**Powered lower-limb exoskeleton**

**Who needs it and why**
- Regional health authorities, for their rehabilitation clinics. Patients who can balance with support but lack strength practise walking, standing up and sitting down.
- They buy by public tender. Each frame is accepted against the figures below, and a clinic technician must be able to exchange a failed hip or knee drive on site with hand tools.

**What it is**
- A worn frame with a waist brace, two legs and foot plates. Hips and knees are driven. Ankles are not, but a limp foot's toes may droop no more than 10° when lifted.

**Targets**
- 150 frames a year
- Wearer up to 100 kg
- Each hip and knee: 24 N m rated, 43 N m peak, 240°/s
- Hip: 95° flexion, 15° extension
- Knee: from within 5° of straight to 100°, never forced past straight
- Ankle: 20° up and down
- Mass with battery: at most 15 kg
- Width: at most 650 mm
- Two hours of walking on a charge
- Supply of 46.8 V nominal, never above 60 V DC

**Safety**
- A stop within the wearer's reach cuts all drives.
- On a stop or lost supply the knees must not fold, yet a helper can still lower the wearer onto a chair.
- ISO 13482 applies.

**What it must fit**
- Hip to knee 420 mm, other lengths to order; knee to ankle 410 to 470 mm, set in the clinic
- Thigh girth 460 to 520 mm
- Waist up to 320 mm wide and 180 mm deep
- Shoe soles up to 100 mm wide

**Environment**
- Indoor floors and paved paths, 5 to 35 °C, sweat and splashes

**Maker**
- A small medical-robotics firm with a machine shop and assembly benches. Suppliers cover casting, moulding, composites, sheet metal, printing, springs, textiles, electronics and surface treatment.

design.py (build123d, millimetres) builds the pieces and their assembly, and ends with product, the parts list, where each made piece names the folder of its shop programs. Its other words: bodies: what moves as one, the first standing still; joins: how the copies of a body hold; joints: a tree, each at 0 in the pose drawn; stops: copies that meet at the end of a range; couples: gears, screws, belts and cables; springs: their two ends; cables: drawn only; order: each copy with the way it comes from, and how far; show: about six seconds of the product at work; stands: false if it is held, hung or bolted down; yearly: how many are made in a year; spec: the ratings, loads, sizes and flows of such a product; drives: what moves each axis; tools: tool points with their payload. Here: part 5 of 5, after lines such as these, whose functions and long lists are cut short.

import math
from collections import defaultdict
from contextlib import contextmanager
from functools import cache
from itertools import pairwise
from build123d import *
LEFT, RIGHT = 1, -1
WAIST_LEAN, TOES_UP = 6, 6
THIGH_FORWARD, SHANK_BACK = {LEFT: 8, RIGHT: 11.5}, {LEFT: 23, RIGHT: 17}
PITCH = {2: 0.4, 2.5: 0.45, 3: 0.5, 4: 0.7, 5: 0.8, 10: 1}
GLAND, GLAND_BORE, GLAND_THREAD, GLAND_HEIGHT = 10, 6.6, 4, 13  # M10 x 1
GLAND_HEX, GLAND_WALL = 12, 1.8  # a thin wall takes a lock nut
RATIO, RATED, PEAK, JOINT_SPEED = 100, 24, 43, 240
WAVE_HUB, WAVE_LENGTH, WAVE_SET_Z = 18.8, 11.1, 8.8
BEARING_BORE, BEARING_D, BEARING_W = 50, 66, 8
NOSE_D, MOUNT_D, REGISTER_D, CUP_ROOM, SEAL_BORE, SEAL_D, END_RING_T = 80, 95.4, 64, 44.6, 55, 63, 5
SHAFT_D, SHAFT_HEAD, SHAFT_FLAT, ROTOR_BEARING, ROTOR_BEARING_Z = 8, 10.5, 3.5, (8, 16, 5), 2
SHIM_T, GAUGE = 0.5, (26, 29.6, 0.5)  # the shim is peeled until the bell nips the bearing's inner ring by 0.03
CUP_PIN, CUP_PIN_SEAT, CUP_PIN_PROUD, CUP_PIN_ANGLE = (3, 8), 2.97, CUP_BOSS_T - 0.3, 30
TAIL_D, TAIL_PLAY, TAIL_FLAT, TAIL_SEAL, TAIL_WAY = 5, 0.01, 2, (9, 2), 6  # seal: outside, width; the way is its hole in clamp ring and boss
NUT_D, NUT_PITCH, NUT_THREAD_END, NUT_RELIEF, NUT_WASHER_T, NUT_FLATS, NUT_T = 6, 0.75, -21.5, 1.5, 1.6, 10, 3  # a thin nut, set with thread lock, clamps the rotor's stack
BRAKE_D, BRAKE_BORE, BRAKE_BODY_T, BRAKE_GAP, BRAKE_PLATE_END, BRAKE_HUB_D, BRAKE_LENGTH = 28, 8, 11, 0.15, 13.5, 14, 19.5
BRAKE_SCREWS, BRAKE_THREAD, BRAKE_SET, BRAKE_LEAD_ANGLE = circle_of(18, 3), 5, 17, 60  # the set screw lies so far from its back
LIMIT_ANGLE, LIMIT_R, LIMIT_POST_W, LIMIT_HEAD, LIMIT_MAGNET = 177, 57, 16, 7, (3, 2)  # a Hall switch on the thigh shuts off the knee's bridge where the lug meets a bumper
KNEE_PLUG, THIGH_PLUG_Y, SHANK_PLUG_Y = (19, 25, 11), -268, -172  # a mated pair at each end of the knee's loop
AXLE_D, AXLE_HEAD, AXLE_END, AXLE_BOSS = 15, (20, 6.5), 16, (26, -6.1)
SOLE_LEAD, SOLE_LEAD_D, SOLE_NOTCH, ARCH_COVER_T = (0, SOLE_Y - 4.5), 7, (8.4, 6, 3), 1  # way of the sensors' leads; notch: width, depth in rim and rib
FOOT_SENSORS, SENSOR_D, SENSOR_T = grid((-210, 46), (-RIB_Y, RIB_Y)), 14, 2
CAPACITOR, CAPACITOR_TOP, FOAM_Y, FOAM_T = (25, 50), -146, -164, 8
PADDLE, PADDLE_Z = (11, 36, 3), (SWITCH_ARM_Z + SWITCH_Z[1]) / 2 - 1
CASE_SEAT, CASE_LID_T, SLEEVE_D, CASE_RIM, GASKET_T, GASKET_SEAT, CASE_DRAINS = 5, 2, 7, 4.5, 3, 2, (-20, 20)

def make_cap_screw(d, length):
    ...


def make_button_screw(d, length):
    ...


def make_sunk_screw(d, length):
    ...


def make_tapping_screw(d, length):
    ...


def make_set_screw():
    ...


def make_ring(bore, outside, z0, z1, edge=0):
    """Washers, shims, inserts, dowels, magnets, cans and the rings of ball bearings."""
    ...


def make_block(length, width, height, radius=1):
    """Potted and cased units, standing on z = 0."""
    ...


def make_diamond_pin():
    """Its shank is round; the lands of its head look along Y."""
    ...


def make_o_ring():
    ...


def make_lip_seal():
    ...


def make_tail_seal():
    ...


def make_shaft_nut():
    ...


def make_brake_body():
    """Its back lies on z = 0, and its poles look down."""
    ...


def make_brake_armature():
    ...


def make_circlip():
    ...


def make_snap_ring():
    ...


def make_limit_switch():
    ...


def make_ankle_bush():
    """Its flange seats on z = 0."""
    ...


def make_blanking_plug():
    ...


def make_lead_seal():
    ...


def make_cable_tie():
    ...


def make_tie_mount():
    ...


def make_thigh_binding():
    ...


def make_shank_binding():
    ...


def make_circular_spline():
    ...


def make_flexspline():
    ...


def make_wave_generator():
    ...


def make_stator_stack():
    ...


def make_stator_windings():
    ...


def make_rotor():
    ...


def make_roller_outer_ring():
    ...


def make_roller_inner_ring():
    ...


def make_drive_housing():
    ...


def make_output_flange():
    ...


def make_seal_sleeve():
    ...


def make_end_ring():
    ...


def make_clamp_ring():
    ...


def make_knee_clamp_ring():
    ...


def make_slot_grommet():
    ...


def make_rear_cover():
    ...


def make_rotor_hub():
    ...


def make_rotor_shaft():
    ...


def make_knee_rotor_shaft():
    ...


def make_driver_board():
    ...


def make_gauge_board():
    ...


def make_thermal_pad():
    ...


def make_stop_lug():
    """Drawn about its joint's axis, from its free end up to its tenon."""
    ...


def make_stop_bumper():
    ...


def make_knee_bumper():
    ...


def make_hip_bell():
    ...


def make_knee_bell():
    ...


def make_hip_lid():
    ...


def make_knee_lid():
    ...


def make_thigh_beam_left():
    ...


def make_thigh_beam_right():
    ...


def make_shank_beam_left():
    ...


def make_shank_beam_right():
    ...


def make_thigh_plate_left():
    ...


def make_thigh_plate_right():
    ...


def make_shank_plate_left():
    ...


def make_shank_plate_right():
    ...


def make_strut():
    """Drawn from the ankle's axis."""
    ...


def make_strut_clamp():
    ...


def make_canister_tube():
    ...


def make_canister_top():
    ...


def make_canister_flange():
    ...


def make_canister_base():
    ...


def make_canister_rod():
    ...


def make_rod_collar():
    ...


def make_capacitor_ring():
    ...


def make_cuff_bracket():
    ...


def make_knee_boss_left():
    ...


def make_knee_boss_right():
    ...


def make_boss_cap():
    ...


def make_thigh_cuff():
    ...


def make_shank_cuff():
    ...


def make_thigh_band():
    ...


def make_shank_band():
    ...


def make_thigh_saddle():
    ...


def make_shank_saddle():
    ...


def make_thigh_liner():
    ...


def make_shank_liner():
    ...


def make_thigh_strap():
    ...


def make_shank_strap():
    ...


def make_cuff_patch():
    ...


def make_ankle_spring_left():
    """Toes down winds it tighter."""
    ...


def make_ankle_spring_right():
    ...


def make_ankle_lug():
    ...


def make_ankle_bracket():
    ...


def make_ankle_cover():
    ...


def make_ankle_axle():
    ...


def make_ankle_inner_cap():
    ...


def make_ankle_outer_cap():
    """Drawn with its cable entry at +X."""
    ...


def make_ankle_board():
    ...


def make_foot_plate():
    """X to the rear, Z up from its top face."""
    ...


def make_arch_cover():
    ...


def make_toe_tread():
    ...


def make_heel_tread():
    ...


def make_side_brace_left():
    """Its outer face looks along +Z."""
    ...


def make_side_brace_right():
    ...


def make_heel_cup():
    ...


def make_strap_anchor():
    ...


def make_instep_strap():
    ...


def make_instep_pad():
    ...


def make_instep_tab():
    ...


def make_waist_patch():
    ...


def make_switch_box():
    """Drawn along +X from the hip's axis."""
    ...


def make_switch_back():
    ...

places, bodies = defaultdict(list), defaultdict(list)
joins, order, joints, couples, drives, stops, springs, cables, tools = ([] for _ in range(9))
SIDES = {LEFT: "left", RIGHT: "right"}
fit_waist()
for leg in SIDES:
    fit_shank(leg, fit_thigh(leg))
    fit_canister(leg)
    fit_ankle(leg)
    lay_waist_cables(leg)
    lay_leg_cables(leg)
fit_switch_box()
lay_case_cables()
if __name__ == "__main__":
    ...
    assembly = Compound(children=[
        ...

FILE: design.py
        *[place * piece for piece in [make_waist_patch()] for place in places["Waist patch"]],  # Waist patch
        *[place * piece for piece in [make_thigh_beam_left()] for place in places["Thigh beam left"]],  # Thigh beam left
        *[place * piece for piece in [make_stop_lug()] for place in places["Stop lug"]],  # Stop lug
        *[place * piece for piece in [make_stop_bumper()] for place in places["Stop bumper"]],  # Stop bumper
        *[place * piece for piece in [make_knee_bumper()] for place in places["Knee bumper"]],  # Knee bumper
        *[place * piece for piece in [make_tie_mount()] for place in places["Tie mount"]],  # Tie mount
        *[place * piece for piece in [make_limit_switch()] for place in places["Limit switch"]],  # Limit switch
        *[place * piece for piece in [make_block(*KNEE_PLUG)] for place in places["Knee plug"]],  # Knee plug
        *[place * piece for piece in [make_drive_housing()] for place in places["Drive housing"]],  # Drive housing
        *[place * piece for piece in [make_o_ring()] for place in places["O-ring"]],  # O-ring
        *[place * piece for piece in [make_output_flange()] for place in places["Output flange"]],  # Output flange
        *[place * piece for piece in [make_roller_inner_ring()] for place in places["Output bearing inner ring"]],  # Output bearing inner ring
        *[place * piece for piece in [make_roller_outer_ring()] for place in places["Output bearing outer ring"]],  # Output bearing outer ring
        *[place * piece for piece in [make_seal_sleeve()] for place in places["Seal sleeve"]],  # Seal sleeve
        *[place * piece for piece in [make_ring(BEARING_BORE + 0.05, SEAL_BORE, 0, SHIM_T)] for place in places["Bearing shim"]],  # Bearing shim
        *[place * piece for piece in [make_ring(0, CUP_PIN[0], 0, CUP_PIN[1], 0.3)] for place in places["Cup pin"]],  # Cup pin
        *[place * piece for piece in [make_diamond_pin()] for place in places["Diamond pin"]],  # Diamond pin
        *[place * piece for piece in [make_gauge_board()] for place in places["Gauge board"]],  # Gauge board
        *[place * piece for piece in [make_ring(*GAUGE[:2], 0, GAUGE[2])] for place in places["Torque gauge"]],  # Torque gauge
        *[place * piece for piece in [make_flexspline()] for place in places["Flexspline"]],  # Flexspline
        *[place * piece for piece in [make_clamp_ring()] for place in places["Clamp ring"]],  # Clamp ring
        *[place * piece for piece in [make_end_ring()] for place in places["End ring"]],  # End ring
        *[place * piece for piece in [make_lip_seal()] for place in places["Lip seal"]],  # Lip seal
        *[place * piece for piece in [make_ring(SEAL_BORE + 0.05, 60, 0, 3)] for place in places["Encoder ring"]],  # Encoder ring
        *[place * piece for piece in [make_block(6, 10, 2.8)] for place in places["Encoder head"]],  # Encoder head
        *[place * piece for piece in [make_circular_spline()] for place in places["Circular spline"]],  # Circular spline
        *[place * piece for piece in [make_rear_cover()] for place in places["Rear cover"]],  # Rear cover
        *[place * piece for piece in [make_slot_grommet()] for place in places["Slot grommet"]],  # Slot grommet
        *[place * piece for piece in [make_stator_stack()] for place in places["Stator stack"]],  # Stator stack
        *[place * piece for piece in [make_stator_windings()] for place in places["Stator windings"]],  # Stator windings
        *[place * piece for piece in [make_ring(ROTOR_BEARING[0], 10.6, 0, ROTOR_BEARING[2])] for place in places["Rotor bearing inner ring"]],  # Rotor bearing inner ring
        *[place * piece for piece in [make_ring(11, ROTOR_BEARING[1], 0, ROTOR_BEARING[2], 0.3)] for place in places["Rotor bearing outer ring"]],  # Rotor bearing outer ring
        *[place * piece for piece in [make_snap_ring()] for place in places["Snap ring"]],  # Snap ring
        *[place * piece for piece in [make_rotor_shaft()] for place in places["Rotor shaft"]],  # Rotor shaft
        *[place * piece for piece in [make_ring(0, 6, 0, 2.5, 0.2)] for place in places["Encoder magnet"]],  # Encoder magnet
        *[place * piece for piece in [make_ring(SHAFT_D, 11, 0, 0.5)] for place in places["Shim"]],  # Shim
        *[place * piece for piece in [make_rotor_hub()] for place in places["Rotor hub"]],  # Rotor hub
        *[place * piece for piece in [make_rotor()] for place in places["Rotor"]],  # Rotor
        *[place * piece for piece in [make_wave_generator()] for place in places["Wave generator"]],  # Wave generator
        *[place * piece for piece in [make_ring(4.3, 12, 0, 1)] for place in places["Shaft washer"]],  # Shaft washer
        *[place * piece for piece in [make_set_screw()] for place in places["Set screw"]],  # Set screw
        *[place * piece for piece in [make_lead_seal()] for place in places["Lead seal"]],  # Lead seal
        *[place * piece for piece in [make_thermal_pad()] for place in places["Thermal pad"]],  # Thermal pad
        *[place * piece for piece in [make_driver_board()] for place in places["Driver board"]],  # Driver board
        *[place * piece for piece in [make_hip_lid()] for place in places["Hip lid"]],  # Hip lid
        *[place * piece for piece in [make_hip_bell()] for place in places["Hip bell"]],  # Hip bell
        *[place * piece for piece in [make_shank_beam_left()] for place in places["Shank beam left"]],  # Shank beam left
        *[place * piece for piece in [make_ring(0, LIMIT_MAGNET[0], 0, LIMIT_MAGNET[1], 0.1)] for place in places["Limit magnet"]],  # Limit magnet
        *[place * piece for piece in [make_ring(GLAND_BORE, GLAND - 0.1, 0, GLAND_THREAD)] for place in places["Short bush"]],  # Short bush
        *[place * piece for piece in [make_knee_clamp_ring()] for place in places["Knee clamp ring"]],  # Knee clamp ring
        *[place * piece for piece in [make_tail_seal()] for place in places["Tail seal"]],  # Tail seal
        *[place * piece for piece in [make_knee_rotor_shaft()] for place in places["Knee rotor shaft"]],  # Knee rotor shaft
        *[place * piece for piece in [make_ring(NUT_D + 0.4, 2 * NUT_D, 0, NUT_WASHER_T)] for place in places["Nut washer"]],  # Nut washer
        *[place * piece for piece in [make_shaft_nut()] for place in places["Shaft nut"]],  # Shaft nut
        *[place * piece for piece in [make_knee_lid()] for place in places["Knee lid"]],  # Knee lid
        *[place * piece for piece in [make_knee_bell()] for place in places["Knee bell"]],  # Knee bell
        *[place * piece for piece in [make_knee_boss_left()] for place in places["Knee boss left"]],  # Knee boss left
        *[place * piece for piece in [make_brake_body()] for place in places["Knee brake body"]],  # Knee brake body
        *[place * piece for piece in [make_brake_armature()] for place in places["Knee brake armature"]],  # Knee brake armature
        *[place * piece for piece in [make_boss_cap()] for place in places["Boss cap"]],  # Boss cap
        *[place * piece for piece in [make_shank_cuff()] for place in places["Shank cuff"]],  # Shank cuff
        *[place * piece for piece in [make_shank_binding()] for place in places["Shank binding"]],  # Shank binding
        *[place * piece for piece in [make_shank_band()] for place in places["Shank band"]],  # Shank band
        *[place * piece for piece in [make_shank_saddle()] for place in places["Shank saddle"]],  # Shank saddle
        *[place * piece for piece in [make_shank_strap()] for place in places["Shank strap"]],  # Shank strap
        *[place * piece for piece in [make_cuff_patch()] for place in places["Cuff patch"]],  # Cuff patch
        *[place * piece for piece in [make_shank_plate_left()] for place in places["Shank plate left"]],  # Shank plate left
        *[place * piece for piece in [make_shank_liner()] for place in places["Shank liner"]],  # Shank liner
        *[place * piece for piece in [make_canister_tube()] for place in places["Canister tube"]],  # Canister tube
        *[place * piece for piece in [make_ring(0, CAPACITOR[0], 0, CAPACITOR[1], 1)] for place in places["Bus capacitor"]],  # Bus capacitor
        *[place * piece for piece in [make_capacitor_ring()] for place in places["Capacitor ring"]],  # Capacitor ring
        *[place * piece for piece in [make_cuff_bracket()] for place in places["Cuff bracket"]],  # Cuff bracket
        *[place * piece for piece in [make_canister_top()] for place in places["Canister top"]],  # Canister top
        *[place * piece for piece in [make_canister_flange()] for place in places["Canister flange"]],  # Canister flange
        *[place * piece for piece in [make_canister_base()] for place in places["Canister base"]],  # Canister base
        *[place * piece for piece in [make_canister_rod()] for place in places["Canister rod"]],  # Canister rod
        *[place * piece for piece in [make_rod_collar()] for place in places["Rod collar"]],  # Rod collar
        *[place * piece for piece in [make_thigh_plate_left()] for place in places["Thigh plate left"]],  # Thigh plate left
        *[place * piece for piece in [make_thigh_cuff()] for place in places["Thigh cuff"]],  # Thigh cuff
        *[place * piece for piece in [make_thigh_binding()] for place in places["Thigh binding"]],  # Thigh binding
        *[place * piece for piece in [make_thigh_band()] for place in places["Thigh band"]],  # Thigh band
        *[place * piece for piece in [make_thigh_saddle()] for place in places["Thigh saddle"]],  # Thigh saddle
        *[place * piece for piece in [make_thigh_strap()] for place in places["Thigh strap"]],  # Thigh strap
        *[place * piece for piece in [make_thigh_liner()] for place in places["Thigh liner"]],  # Thigh liner
        *[place * piece for piece in [make_ankle_lug()] for place in places["Ankle lug"]],  # Ankle lug
        *[place * piece for piece in [make_ankle_axle()] for place in places["Ankle axle"]],  # Ankle axle
        *[place * piece for piece in [make_ankle_inner_cap()] for place in places["Ankle inner cap"]],  # Ankle inner cap
        *[place * piece for piece in [make_strut()] for place in places["Strut"]],  # Strut
        *[place * piece for piece in [make_ankle_spring_left()] for place in places["Ankle spring left"]],  # Ankle spring left
        *[place * piece for piece in [make_ankle_bracket()] for place in places["Ankle bracket"]],  # Ankle bracket
        *[place * piece for piece in [make_ankle_bush()] for place in places["Ankle bush"]],  # Ankle bush
        *[place * piece for piece in [make_ring(AXLE_D, 21, 0, 0.5)] for place in places["Axle washer"]],  # Axle washer
        *[place * piece for piece in [make_circlip()] for place in places["Circlip"]],  # Circlip
        *[place * piece for piece in [make_strut_clamp()] for place in places["Strut clamp"]],  # Strut clamp
        *[place * piece for piece in [make_foot_plate()] for place in places["Foot plate"]],  # Foot plate
        *[place * piece for piece in [make_ring(0, SENSOR_D, 0, SENSOR_T)] for place in places["Foot sensor"]],  # Foot sensor
        *[place * piece for piece in [make_arch_cover()] for place in places["Arch cover"]],  # Arch cover
        *[place * piece for piece in [make_toe_tread()] for place in places["Toe tread"]],  # Toe tread
        *[place * piece for piece in [make_heel_tread()] for place in places["Heel tread"]],  # Heel tread
        *[place * piece for piece in [make_heel_cup()] for place in places["Heel cup"]],  # Heel cup
        *[place * piece for piece in [make_side_brace_left()] for place in places["Side brace left"]],  # Side brace left
        *[place * piece for piece in [make_strap_anchor()] for place in places["Strap anchor"]],  # Strap anchor
        *[place * piece for piece in [make_ring(4.3, 12, 0, 1)] for place in places["Anchor washer"]],  # Anchor washer
        *[place * piece for piece in [make_side_brace_right()] for place in places["Side brace right"]],  # Side brace right
        *[place * piece for piece in [make_blanking_plug()] for place in places["Blanking plug"]],  # Blanking plug
        *[place * piece for piece in [make_ring(5.5, SOLE_LEAD_D - 0.1, 0, 40)] for place in places["Sole sleeve"]],  # Sole sleeve
        *[place * piece for piece in [make_instep_strap()] for place in places["Instep strap"]],  # Instep strap
        *[place * piece for piece in [make_instep_pad()] for place in places["Instep pad"]],  # Instep pad
        *[place * piece for piece in [make_instep_tab()] for place in places["Instep tab"]],  # Instep tab
        *[place * piece for piece in [make_ankle_outer_cap()] for place in places["Ankle outer cap"]],  # Ankle outer cap
        *[place * piece for piece in [make_ankle_board()] for place in places["Ankle board"]],  # Ankle board
        *[place * piece for piece in [make_ankle_cover()] for place in places["Ankle cover"]],  # Ankle cover
        *[place * piece for piece in [make_cable_tie()] for place in places["Cable tie"]],  # Cable tie
        *[place * piece for piece in [make_thigh_beam_right()] for place in places["Thigh beam right"]],  # Thigh beam right
        *[place * piece for piece in [make_shank_beam_right()] for place in places["Shank beam right"]],  # Shank beam right
        *[place * piece for piece in [make_knee_boss_right()] for place in places["Knee boss right"]],  # Knee boss right
        *[place * piece for piece in [make_shank_plate_right()] for place in places["Shank plate right"]],  # Shank plate right
        *[place * piece for piece in [make_thigh_plate_right()] for place in places["Thigh plate right"]],  # Thigh plate right
        *[place * piece for piece in [make_ankle_spring_right()] for place in places["Ankle spring right"]],  # Ankle spring right
        *[place * piece for piece in [make_switch_box()] for place in places["Switch box"]],  # Switch box
        *[place * piece for piece in [make_block(*PADDLE)] for place in places["Paddle switch"]],  # Paddle switch
        *[place * piece for piece in [make_switch_back()] for place in places["Switch back"]],  # Switch back
        *[place * piece for piece in [make_cap_screw(5, 12)] for place in places["Cap screw M5x12"]],  # Cap screw M5x12
        *[place * piece for piece in [make_cap_screw(3, 60)] for place in places["Cap screw M3x60"]],  # Cap screw M3x60
        *[place * piece for piece in [make_cap_screw(3, 16)] for place in places["Cap screw M3x16"]],  # Cap screw M3x16
        *[place * piece for piece in [make_button_screw(3, 6)] for place in places["Button screw M3x6"]],  # Button screw M3x6
        *[place * piece for piece in [make_cap_screw(4, 30)] for place in places["Cap screw M4x30"]],  # Cap screw M4x30
        *[place * piece for piece in [make_button_screw(3, 8)] for place in places["Button screw M3x8"]],  # Button screw M3x8
        *[place * piece for piece in [make_sunk_screw(4, 14)] for place in places["Sunk screw M4x14"]],  # Sunk screw M4x14
        *[place * piece for piece in [make_sunk_screw(5, 14)] for place in places["Sunk screw M5x14"]],  # Sunk screw M5x14
        *[place * piece for piece in [make_button_screw(4, 10)] for place in places["Button screw M4x10"]],  # Button screw M4x10
        *[place * piece for piece in [make_sunk_screw(4, 12)] for place in places["Sunk screw M4x12"]],  # Sunk screw M4x12
        *[place * piece for piece in [make_cap_screw(2.5, 10)] for place in places["Cap screw M2.5x10"]],  # Cap screw M2.5x10
        *[place * piece for piece in [make_sunk_screw(3, 6)] for place in places["Sunk screw M3x6"]],  # Sunk screw M3x6
        *[place * piece for piece in [make_button_screw(3, 10)] for place in places["Button screw M3x10"]],  # Button screw M3x10
        *[place * piece for piece in [make_cap_screw(3, 12)] for place in places["Cap screw M3x12"]],  # Cap screw M3x12
        *[place * piece for piece in [make_button_screw(4, 8)] for place in places["Button screw M4x8"]],  # Button screw M4x8
        *[place * piece for piece in [make_cap_screw(2.5, 6)] for place in places["Cap screw M2.5x6"]],  # Cap screw M2.5x6
        *[place * piece for piece in [make_cap_screw(3, 10)] for place in places["Cap screw M3x10"]],  # Cap screw M3x10
        *[place * piece for piece in [make_sunk_screw(3, 8)] for place in places["Sunk screw M3x8"]],  # Sunk screw M3x8
        *[place * piece for piece in [make_cap_screw(3, 8)] for place in places["Cap screw M3x8"]],  # Cap screw M3x8
        *[place * piece for piece in [make_sunk_screw(4, 8)] for place in places["Sunk screw M4x8"]],  # Sunk screw M4x8
        *[place * piece for piece in [make_cap_screw(3, 20)] for place in places["Cap screw M3x20"]],  # Cap screw M3x20
        *[place * piece for piece in [make_cap_screw(4, 10)] for place in places["Cap screw M4x10"]],  # Cap screw M4x10
        *[place * piece for piece in [make_cap_screw(5, 20)] for place in places["Cap screw M5x20"]],  # Cap screw M5x20
        *[place * piece for piece in [make_cap_screw(4, 8)] for place in places["Cap screw M4x8"]],  # Cap screw M4x8
        *[place * piece for piece in [make_sunk_screw(5, 20)] for place in places["Sunk screw M5x20"]],  # Sunk screw M5x20
        *[place * piece for piece in [make_sunk_screw(4, 10)] for place in places["Sunk screw M4x10"]],  # Sunk screw M4x10
        *[place * piece for piece in [make_button_screw(5, 12)] for place in places["Button screw M5x12"]],  # Button screw M5x12
        *[place * piece for piece in [make_cap_screw(5, 50)] for place in places["Cap screw M5x50"]],  # Cap screw M5x50
        *[place * piece for piece in [make_tapping_screw(2.2, 6.5)] for place in places["Tapping screw M2.2x6.5"]],  # Tapping screw M2.2x6.5
    ])

AL6061, AL7075, STAINLESS = "aluminium 6061-T6", "aluminium 7075-T6", "stainless steel 303"
BLACK, SILVER, SHELL = "#16171a anodised aluminium", "aluminium", "#232427 plastic"
MADE = {
    (AL7075, BLACK): ["Drive housing", "End ring", "Rear cover", "Hip plate left", "Hip plate right", "Ankle lug", "Ankle bracket", "Thigh band", "Shank band",
                      "Foot plate", "Side brace left", "Side brace right"],
    (AL7075, SILVER): ["Output flange", "Clamp ring", "Knee clamp ring", "Rotor hub", "Hip bell", "Knee bell", "Stop lug"],
    (AL7075, "#303236 anodised aluminium"): ["Strut", "Seal sleeve"],
    (AL6061, BLACK): ["Thigh beam left", "Thigh beam right", "Shank beam left", "Shank beam right", "Strap plate", "Loom bracket",
                      "Canister tube", "Cuff bracket", "Knee boss left", "Knee boss right", "Boss cap", "Strap anchor", "Switch back", "Stop base", "Rear bridge"],
    (AL6061, SILVER): ["Hip lid", "Knee lid", "Thigh plate left", "Thigh plate right", "Shank plate left", "Shank plate right", "Strut clamp", "Canister top", "Canister flange", "Canister base",
                       "Corner block left", "Corner block right", "Block cap", "Relay base", "Switch box", "Ankle inner cap", "Rod collar"],
    ("aluminium 5052-H32", BLACK): ["Case lid", "Ankle cover", "Arch cover"],
    (STAINLESS, "stainless steel"): ["Rotor shaft", "Knee rotor shaft", "Ankle axle"],
    ("stainless steel 304", "stainless steel"): ["Canister rod"],
    ("spring steel", "steel"): ["Ankle spring left", "Ankle spring right"],
    ("ABS", SHELL): ["Waist shell left", "Waist shell right", "Back pad", "Thigh cuff", "Shank cuff", "Plug holder"],
    ("PA12", SHELL): ["Waist seat left", "Waist seat right", "Back pad foot", "Thigh saddle", "Shank saddle", "Heel cup", "Rear case", "Ankle outer cap", "Relay housing", "Stop housing"],
    ("foam", "#141416 foam"): ["Waist liner left", "Waist liner right", "Back liner", "Thigh liner", "Shank liner", "Instep pad", "Capacitor ring", "Battery pad", "Case gasket"],
    ("fabric", "#c4161f fabric"): ["Upper strap", "Lower strap", "Strap stub", "Thigh strap", "Shank strap"],
    ("fabric", "#1c1c1e fabric"): ["Instep strap", "Hook patch"],
    ("rubber", "black rubber"): ["Toe tread", "Heel tread", "Cuff patch", "Waist patch", "Instep tab", "Stop bumper", "Knee bumper"],
    ("silicone", "grey rubber"): ["Thermal pad"],
    ("FR4", "green plastic"): ["Driver board", "Gauge board", "Controller board", "Ankle board"],
}
REDUCER, MOTOR = "strain wave reducer, cup component set 17, 100 to 1, 24 N m, boss drilled for 6 x M5", "frameless torque motor 60 x 10, bore 33, 0.5 N m, 48 V, 5.5 A, with thermistor"
ROLLER_BEARING, ENCODER = "slim crossed roller bearing 50 x 66 x 8, sealed", "absolute magnetic ring encoder 55 x 60, 17 bit, 5 V, with SPI at 3.3 V"
BRAKE = "permanent-magnet power-off brake 0.5 N m, 24 V, 6 W, bore 5, 28 x 19.5, with two leads"
STOP = "emergency stop button 16 mm, 30 mm head, twist release, 2 NC"
BUZZER = "panel buzzer 12 mm, 12 V 20 mA, 85 dB, sealed"
POWER, SOCKET = "panel push button 12 mm, latching, flush, 2 A", "circular connector M8 A, 3 pins, panel, front mount, 60 V, 3 A"
TRIM_GRAMS, BINDINGS = 0.016, {"Thigh binding": 1010, "Shank binding": 880, "Waist binding left": 1020, "Waist binding right": 1020, "Back binding": 700}
STANDARDS = {"Cap": "ISO4762 M", "Button": "ISO7380 M", "Sunk": "ISO10642 M", "Tapping": "TAPPING "}


def unit(name, material, finish, grams, *threads):
    return {"bought": name, "material": material, "finish": finish, "grams": grams, **({"threads": list(threads)} if threads else {})}


def thread(male, d, pitch, start, end):
    return {"male": male, "d": d, "pitch": pitch, "from": start, "to": end}


BOUGHT = {
    "Circular spline": unit(REDUCER, "cast iron", "steel", 75),
    "Flexspline": unit(REDUCER, "steel", "steel", 30),
    "Wave generator": unit(REDUCER, "steel", "steel", 45, thread(False, 3, 0.5, [0, -4, WAVE_SET_Z], [0, -WAVE_HUB / 2, WAVE_SET_Z]), thread(False, 3, 0.5, [4, 0, WAVE_SET_Z], [WAVE_HUB / 2, 0, WAVE_SET_Z])),
    "Stator stack": unit(MOTOR, "steel", "steel", 68),
    "Stator windings": unit(MOTOR, "copper", "copper", 70),
    "Rotor": unit(MOTOR, "steel", "nickel", 54),
    "Output bearing inner ring": unit(ROLLER_BEARING, "steel", "steel", 42),
    "Output bearing outer ring": unit(ROLLER_BEARING, "steel", "steel", 42),
    "Encoder ring": unit(ENCODER, "steel", "blackened steel", 8),
    "Encoder head": unit(ENCODER, "plastic", "black plastic", 1),
    "Torque gauge": unit("strain gauge ring for torque, full bridge 1000 ohm", "plastic", "orange plastic", 0.2),
    "Lip seal": unit("lip seal 55 x 63 x 5, NBR", "rubber NBR", "black rubber", 4),
    "Knee brake body": unit(BRAKE, "steel", "zinc steel", 46, *[thread(False, 3, 0.5, [x, y, 0], [x, y, -BRAKE_THREAD]) for x, y in BRAKE_SCREWS]),
    "Knee brake armature": unit(BRAKE, "steel", "steel", 17, thread(False, 3, 0.5, [TAIL_D / 2, 0, -BRAKE_SET], [BRAKE_HUB_D / 2, 0, -BRAKE_SET])),
    "Tail seal": unit("lip seal 5 x 9 x 2, NBR", "rubber NBR", "black rubber", 0.2),
    "Shaft nut": {"bought": "ISO4035 M6x0.75", "finish": "zinc steel"},
    "Nut washer": {"bought": "ISO7089 M6", "finish": "zinc steel"},
    "O-ring": {"bought": "ORING 64x1.5"},
    "Rotor bearing inner ring": {"bought": "BEARING 688"},
    "Rotor bearing outer ring": {"bought": "BEARING 688"},
    "Ankle bush": unit("flanged composite bush 15 x 17 x 9, flange 23", "mild steel strip with sintered bronze and PTFE lining", "tin-plated steel", 4.8),
    "Axle washer": unit("shim washer DIN 988 15 x 21 x 0.5", "steel", "steel", 0.7),
    "Bearing shim": unit("laminated shim ring 50 x 55 x 0.5, peeled in layers of 0.025", "stainless steel 304", "stainless steel", 1.6),
    "Clinch nut M3": {"bought": "CLINCH M3", "finish": "zinc steel"},
    "Encoder magnet": {"bought": "MAGNET 6x2.5"},
    "Set screw": {"bought": "ISO4026 M3x5"},
    "Insert M3": {"bought": "INSERT M3x4"},
    "Insert M4": {"bought": "INSERT M4x6"},
    "Dowel": unit("hardened dowel pin 4 m6 x 12, steel, ISO 8734", "steel", "steel", 1.2),
    "Cup pin": unit("hardened dowel pin 3 m6 x 8, steel, ISO 8734", "steel", "steel", 0.4),
    "Diamond pin": unit("hardened diamond locating pin 3 m6 x 8, steel, head 3.3 long with lands of 1", "steel", "steel", 0.4),
    "Snap ring": unit("snap ring for bores SB 16, groove 16.8 x 1.1", "spring steel", "blackened steel", 0.6) | {"flexible": True},
    "Shim": unit("shim washer DIN 988 8 x 11 x 0.5", "steel", "steel", 0.2),
    **{name: unit("large or penny washer ISO7093 M4, 12 x 1, zinc steel", "steel", "zinc steel", 0.8) for name in ("Shaft washer", "Anchor washer")},
    "Circlip": unit("shaft circlip DIN 471 15 x 1, groove 14.3 x 1.1", "spring steel", "blackened steel", 0.7) | {"flexible": True},
    "Cable gland": unit("cable gland M10 x 1, nickel-plated brass, for 3 to 6.5 mm", "brass", "nickel", 5, thread(True, GLAND, PITCH[GLAND], [0, 0, 0], [0, 0, -GLAND_THREAD])),
    "Limit switch": unit("Hall switch M10 x 1, nickel-plated brass, 12 V, open collector, trips at 5 mT, with its cable", "brass", "nickel", 6, thread(True, GLAND, PITCH[GLAND], [0, 0, 0], [0, 0, -GLAND_THREAD])),
    "Limit magnet": unit("disc magnet 3 x 2, NdFeB, black epoxy", "steel", "black paint", 0.1),
    "Blanking plug": unit("blanking plug for a 7 mm hole, NBR", "rubber NBR", "black rubber", 0.3),
    "Slot grommet": unit("edge grommet strip, nylon, 55 mm from the roll", "PA6", "black plastic", 0.1),
    "Sole sleeve": unit("cable bush, nylon, 5.5 x 7 x 40", "PA6", "black plastic", 0.6),
    "Lead seal": unit("sealing insert for four leads of 1.6 mm, 6.5 x 2, NBR", "rubber NBR", "black rubber", 0.1),
    "Gland nut": unit("lock nut M10 x 1 for cable glands, nickel-plated brass", "brass", "nickel", 0.9, thread(False, GLAND, PITCH[GLAND], [0, 0, -GLAND_WALL], [0, 0, -GLAND_THREAD])),
    "Cable bush": unit("cable bush, nylon, 6.6 x 9 x 14", "PA6", "black plastic", 0.4),
    "Spacer sleeve": unit("round spacer for M4, 7 x 20, aluminium", "aluminium", "aluminium", 1.3),
    "Short bush": unit("cable bush, nylon, 6.6 x 10 x 4", "PA6", "black plastic", 0.2),
    "Grommet": unit("flanged cable grommet, NBR, for a 5.5 mm hole", "rubber NBR", "black rubber", 0.2),
    "Sensor bush": unit("cable bush, nylon, 4.6 x 6 x 7.5", "PA6", "black plastic", 0.1),
    "Cable tie": unit("cable tie 3.6 mm, nylon", "PA6", "black plastic", 0.3) | {"flexible": True},
    "Relay bush": unit("cable bush, nylon, 4.6 x 7 x 2", "PA6", "black plastic", 0.1),
    "Tie mount": unit("cable tie mount 8 x 8 x 6, tapped M3", "PA6", "black plastic", 0.4, thread(False, 3, 0.5, [0, 0, 0], [0, 0, -6])),
    "Strap ring": unit("rectangular strap ring 50 mm, 4 mm wire, aluminium 7075", "aluminium", "grey paint", 5.2),
    **{name: unit(f"edge trim for 2 mm sheet, sponge EPDM, {length} mm from the roll", "rubber EPDM", "black rubber", round(length * TRIM_GRAMS)) for name, length in BINDINGS.items()},
    "Hip plug": unit("wire-to-wire connector pair, 3 mm pitch, 2 x 7 ways, latching, crimped, 8.5 A", "PA6", "black plastic", 6),
    "Knee plug": unit("wire-to-wire connector pair, 3 mm pitch, 2 x 6 ways, latching, crimped, 8.5 A", "PA6", "black plastic", 5.3),
    "Braking resistor": unit("wirewound resistor 8.2 ohm, 50 W, in an aluminium case", "aluminium", "brass", 32),
    "Thermal switch": unit("bimetal thermal switch, opens at 55 C, 12 V 2 A, insulated, with two leads", "plastic", "white plastic", 1.5),
    "Sounder": unit(BUZZER, "plastic", "black plastic", 4, thread(True, 12, 0.75, [0, 0, 0], [0, 0, -16])),
    "Sounder nut": unit(BUZZER, "brass", "nickel", 1.1, thread(False, 12, 0.75, [0, 0, -CASE_LID_T], [0, 0, -CASE_LID_T - 3])),
    "Bus capacitor": unit("axial electrolytic capacitor 1500 uF 63 V, 25 x 50", "aluminium", "blue plastic", 32),
    "Foot sensor": unit("force-sensing button 14 x 2, 1000 N", "plastic", "black plastic", 1),
    "Stop relay": unit("power relay 60 V DC 20 A, 200 A inrush, coil 12 V", "plastic", "black plastic", 12),

    "Motion sensor": unit("inertial sensor, 6 axes, CAN, 12 V, in a metal case", "aluminium", "aluminium", 14),
    "Paddle switch": unit("membrane paddle switch, 2 keys and 3 lamps (green, amber, red) behind a dark front, self-adhesive, 12 V", "plastic", "black plastic", 1.5),
    "Battery": unit("lithium-ion pack 13S1P 18650, 46.8 V 3 Ah, 20 A, with protection, fuse, thermistor, charge input and on-off input", "plastic", "blue plastic", 650),
    "Stop button body": unit(STOP, "plastic", "yellow plastic", 5, thread(True, 16, 1, [0, 0, -0.5], [0, 0, -9.5])),
    "Stop button head": unit(STOP, "plastic", "red plastic", 6),
    "Stop button nut": unit(STOP, "plastic", "black plastic", 1, thread(False, 16, 1, [0, 0, -2], [0, 0, -6])),
    "Stop button contacts": unit(STOP, "plastic", "black plastic", 5),
    "Power button body": unit(POWER, "stainless steel 304", "stainless steel", 5, thread(True, 12, 0.75, [0, 0, 0], [0, 0, -12])),
    "Power button head": unit(POWER, "stainless steel 304", "stainless steel", 0.8),
    "Power button nut": unit(POWER, "brass", "nickel", 1.1, thread(False, 12, 0.75, [0, 0, -CASE_LID_T], [0, 0, -CASE_LID_T - 3])),
    "Charge socket": unit(SOCKET, "brass", "nickel", 6.2, thread(True, 10, 0.75, [0, 0, 0], [0, 0, -12])),
    "Charge socket nut": unit(SOCKET, "brass", "nickel", 1, thread(False, 10, 0.75, [0, 0, -CASE_LID_T], [0, 0, -CASE_LID_T - 2.5])),
    **{name: {"bought": STANDARDS[name.split()[0]] + name.split(" M")[-1], "finish": "zinc steel"} for name in places if " screw M" in name},
}


def gait(left_hip, left_knee, left_ankle, right_hip, right_knee, right_ankle, seconds=0.7):
    move = {}
    for side, (hip, knee, ankle) in ((LEFT, (left_hip, left_knee, left_ankle)), (RIGHT, (right_hip, right_knee, right_ankle))):
        move |= {f"{SIDES[side]} hip": hip - THIGH_FORWARD[side] - WAIST_LEAN, f"{SIDES[side]} knee": knee - THIGH_FORWARD[side] - SHANK_BACK[side], f"{SIDES[side]} ankle": ankle + TOES_UP}
    return {"move": move, "seconds": seconds}


product = {
    "name": "Lower-limb powered exoskeleton",
    "yearly": 150,
    "pieces": {name: {"folder": name.lower().replace(" ", "_"), "material": material, "finish": finish} for (material, finish), names in MADE.items() for name in names} | BOUGHT,
    "bodies": dict(bodies),
    "joins": joins,
    "joints": joints,
    "stops": stops,
    "couples": couples,
    "drives": drives,  # the ankles have springs only
    "springs": springs,
    "tools": tools,
    # Rails. 46.8 V, 20 A peak: battery, its fuse, the controller's input, the two stop relays in series, then a fuse of 7 A and two cores of 0.75 mm2 for each drive.
    #   Four drives at full torque and speed would take more, so the controller shares out the 20 A.
    #   The power button switches the battery on and off through its protection board, which also takes 54.6 V, 1.5 A from the charge socket.
    #   The controller fills the bus through 250 ohm, and closes the relays only within 3 V of the battery.
    #   Braking: what the battery won't take goes into the resistor on the case's lid, only above 58 V, behind a slow fuse of 2.5 A.
    #   The stop button's contacts and the lid's thermal switch feed the relay coils and the precharge, so either cuts all four drives.
    #   The knees then lock by their brakes. The hips have none, so that the wearer can balance and be seated; their logic stays fed, and their bridges damp them.
    # 24 V, 0.5 A: the controller's third converter, fed by the bus behind the stop relays through a fuse of 1 A. It holds the two knee brakes open, 0.25 A each, by a core
    #   of the black leads to the thigh's plug, then by a red and a black lead down the canister's rod. It runs only while the stop circuit is shut, the bus is
    #   above 32 V and the processor asks for it: a stop, a lost supply or a reset shuts both brakes.
    # 12 V, twice 1 A: the controller's two converters, fed by the battery or, if that trips, by the bus. In the black leads with the CAN pair they feed the
    #   drivers' logic, the ankle boards, the limit switches and the motion sensor (0.4 A a leg); the left one also the relay coils and the sounder.
    #   Each driver board falls back on its own 11 V from the motor rail, and makes 3.3 V, and 5 V for the output encoder. The two ankle boards end the CAN bus.
    # Warnings: three lamps in the paddle switch show mode, charge and faults. The sounder calls at 20 % of charge; at 10 % the frame only stands or sits down.
    # Hip motor, 6.4 A peak: its driver board, by the loop in front of the hip. Knee motor, 6.4 A peak: its driver board, by the canister's capacitor and the red loop behind the knee.
    # Rotor encoder: on each driver board. Output encoder and winding thermistor: their driver board, by grey leads. Torque gauges: amplified on their own boards, then to the controller, by grey leads and the plugs.
    # Limit switch: the enable of the knee's gate drivers, by the lead in front of the knee and the black loop behind it. Ankle encoder and four foot sensors: the ankle board.
    # Hip plug, 14 ways: plus and minus of hip and knee, 12 V, the brake's 24 V, ground, CAN pair, 3.3 V and two signals of each gauge. The motion sensor shares the left one's 12 V and CAN.
    #   The leads of relays, coils, paddle switch and stop button pass the corner blocks uncut, to their own sockets on the controller.
    # Knee plug, 12 ways in the thigh: plus, minus, 12 V, ground, CAN pair, limit, 3.3 V and two signals of the gauge, the brake's pair; the first seven in the shank.
    # Leads go through their glands with the contacts crimped on, and these are then pushed into their housings.
    "cables": cables,
    "order": order,
    "stands": False,  # it is worn: the wearer's trunk holds the waist
    "show": [
        gait(36, 66, -10, 2, 24, -10), gait(36, 14, -8, -14, 20, 4), gait(16, 30, -8, -4, 52, 20), gait(2, 24, -10, 36, 66, -10),
        gait(-14, 20, 4, 36, 14, -8), gait(-4, 52, 20, 16, 30, -8), gait(86, 98, -12, 14, 30, -8, 1), gait(14, 30, -8, 86, 98, -12, 1.2), gait(14, 30, -6, 17.5, 28.5, -6, 0.8),
    ],
    "spec": {
        "grams": 15200,
        "volts": 46.8,
        "loads": [{"joint": drive["joint"], "newton_metres": PEAK} for drive in drives],
    },
}
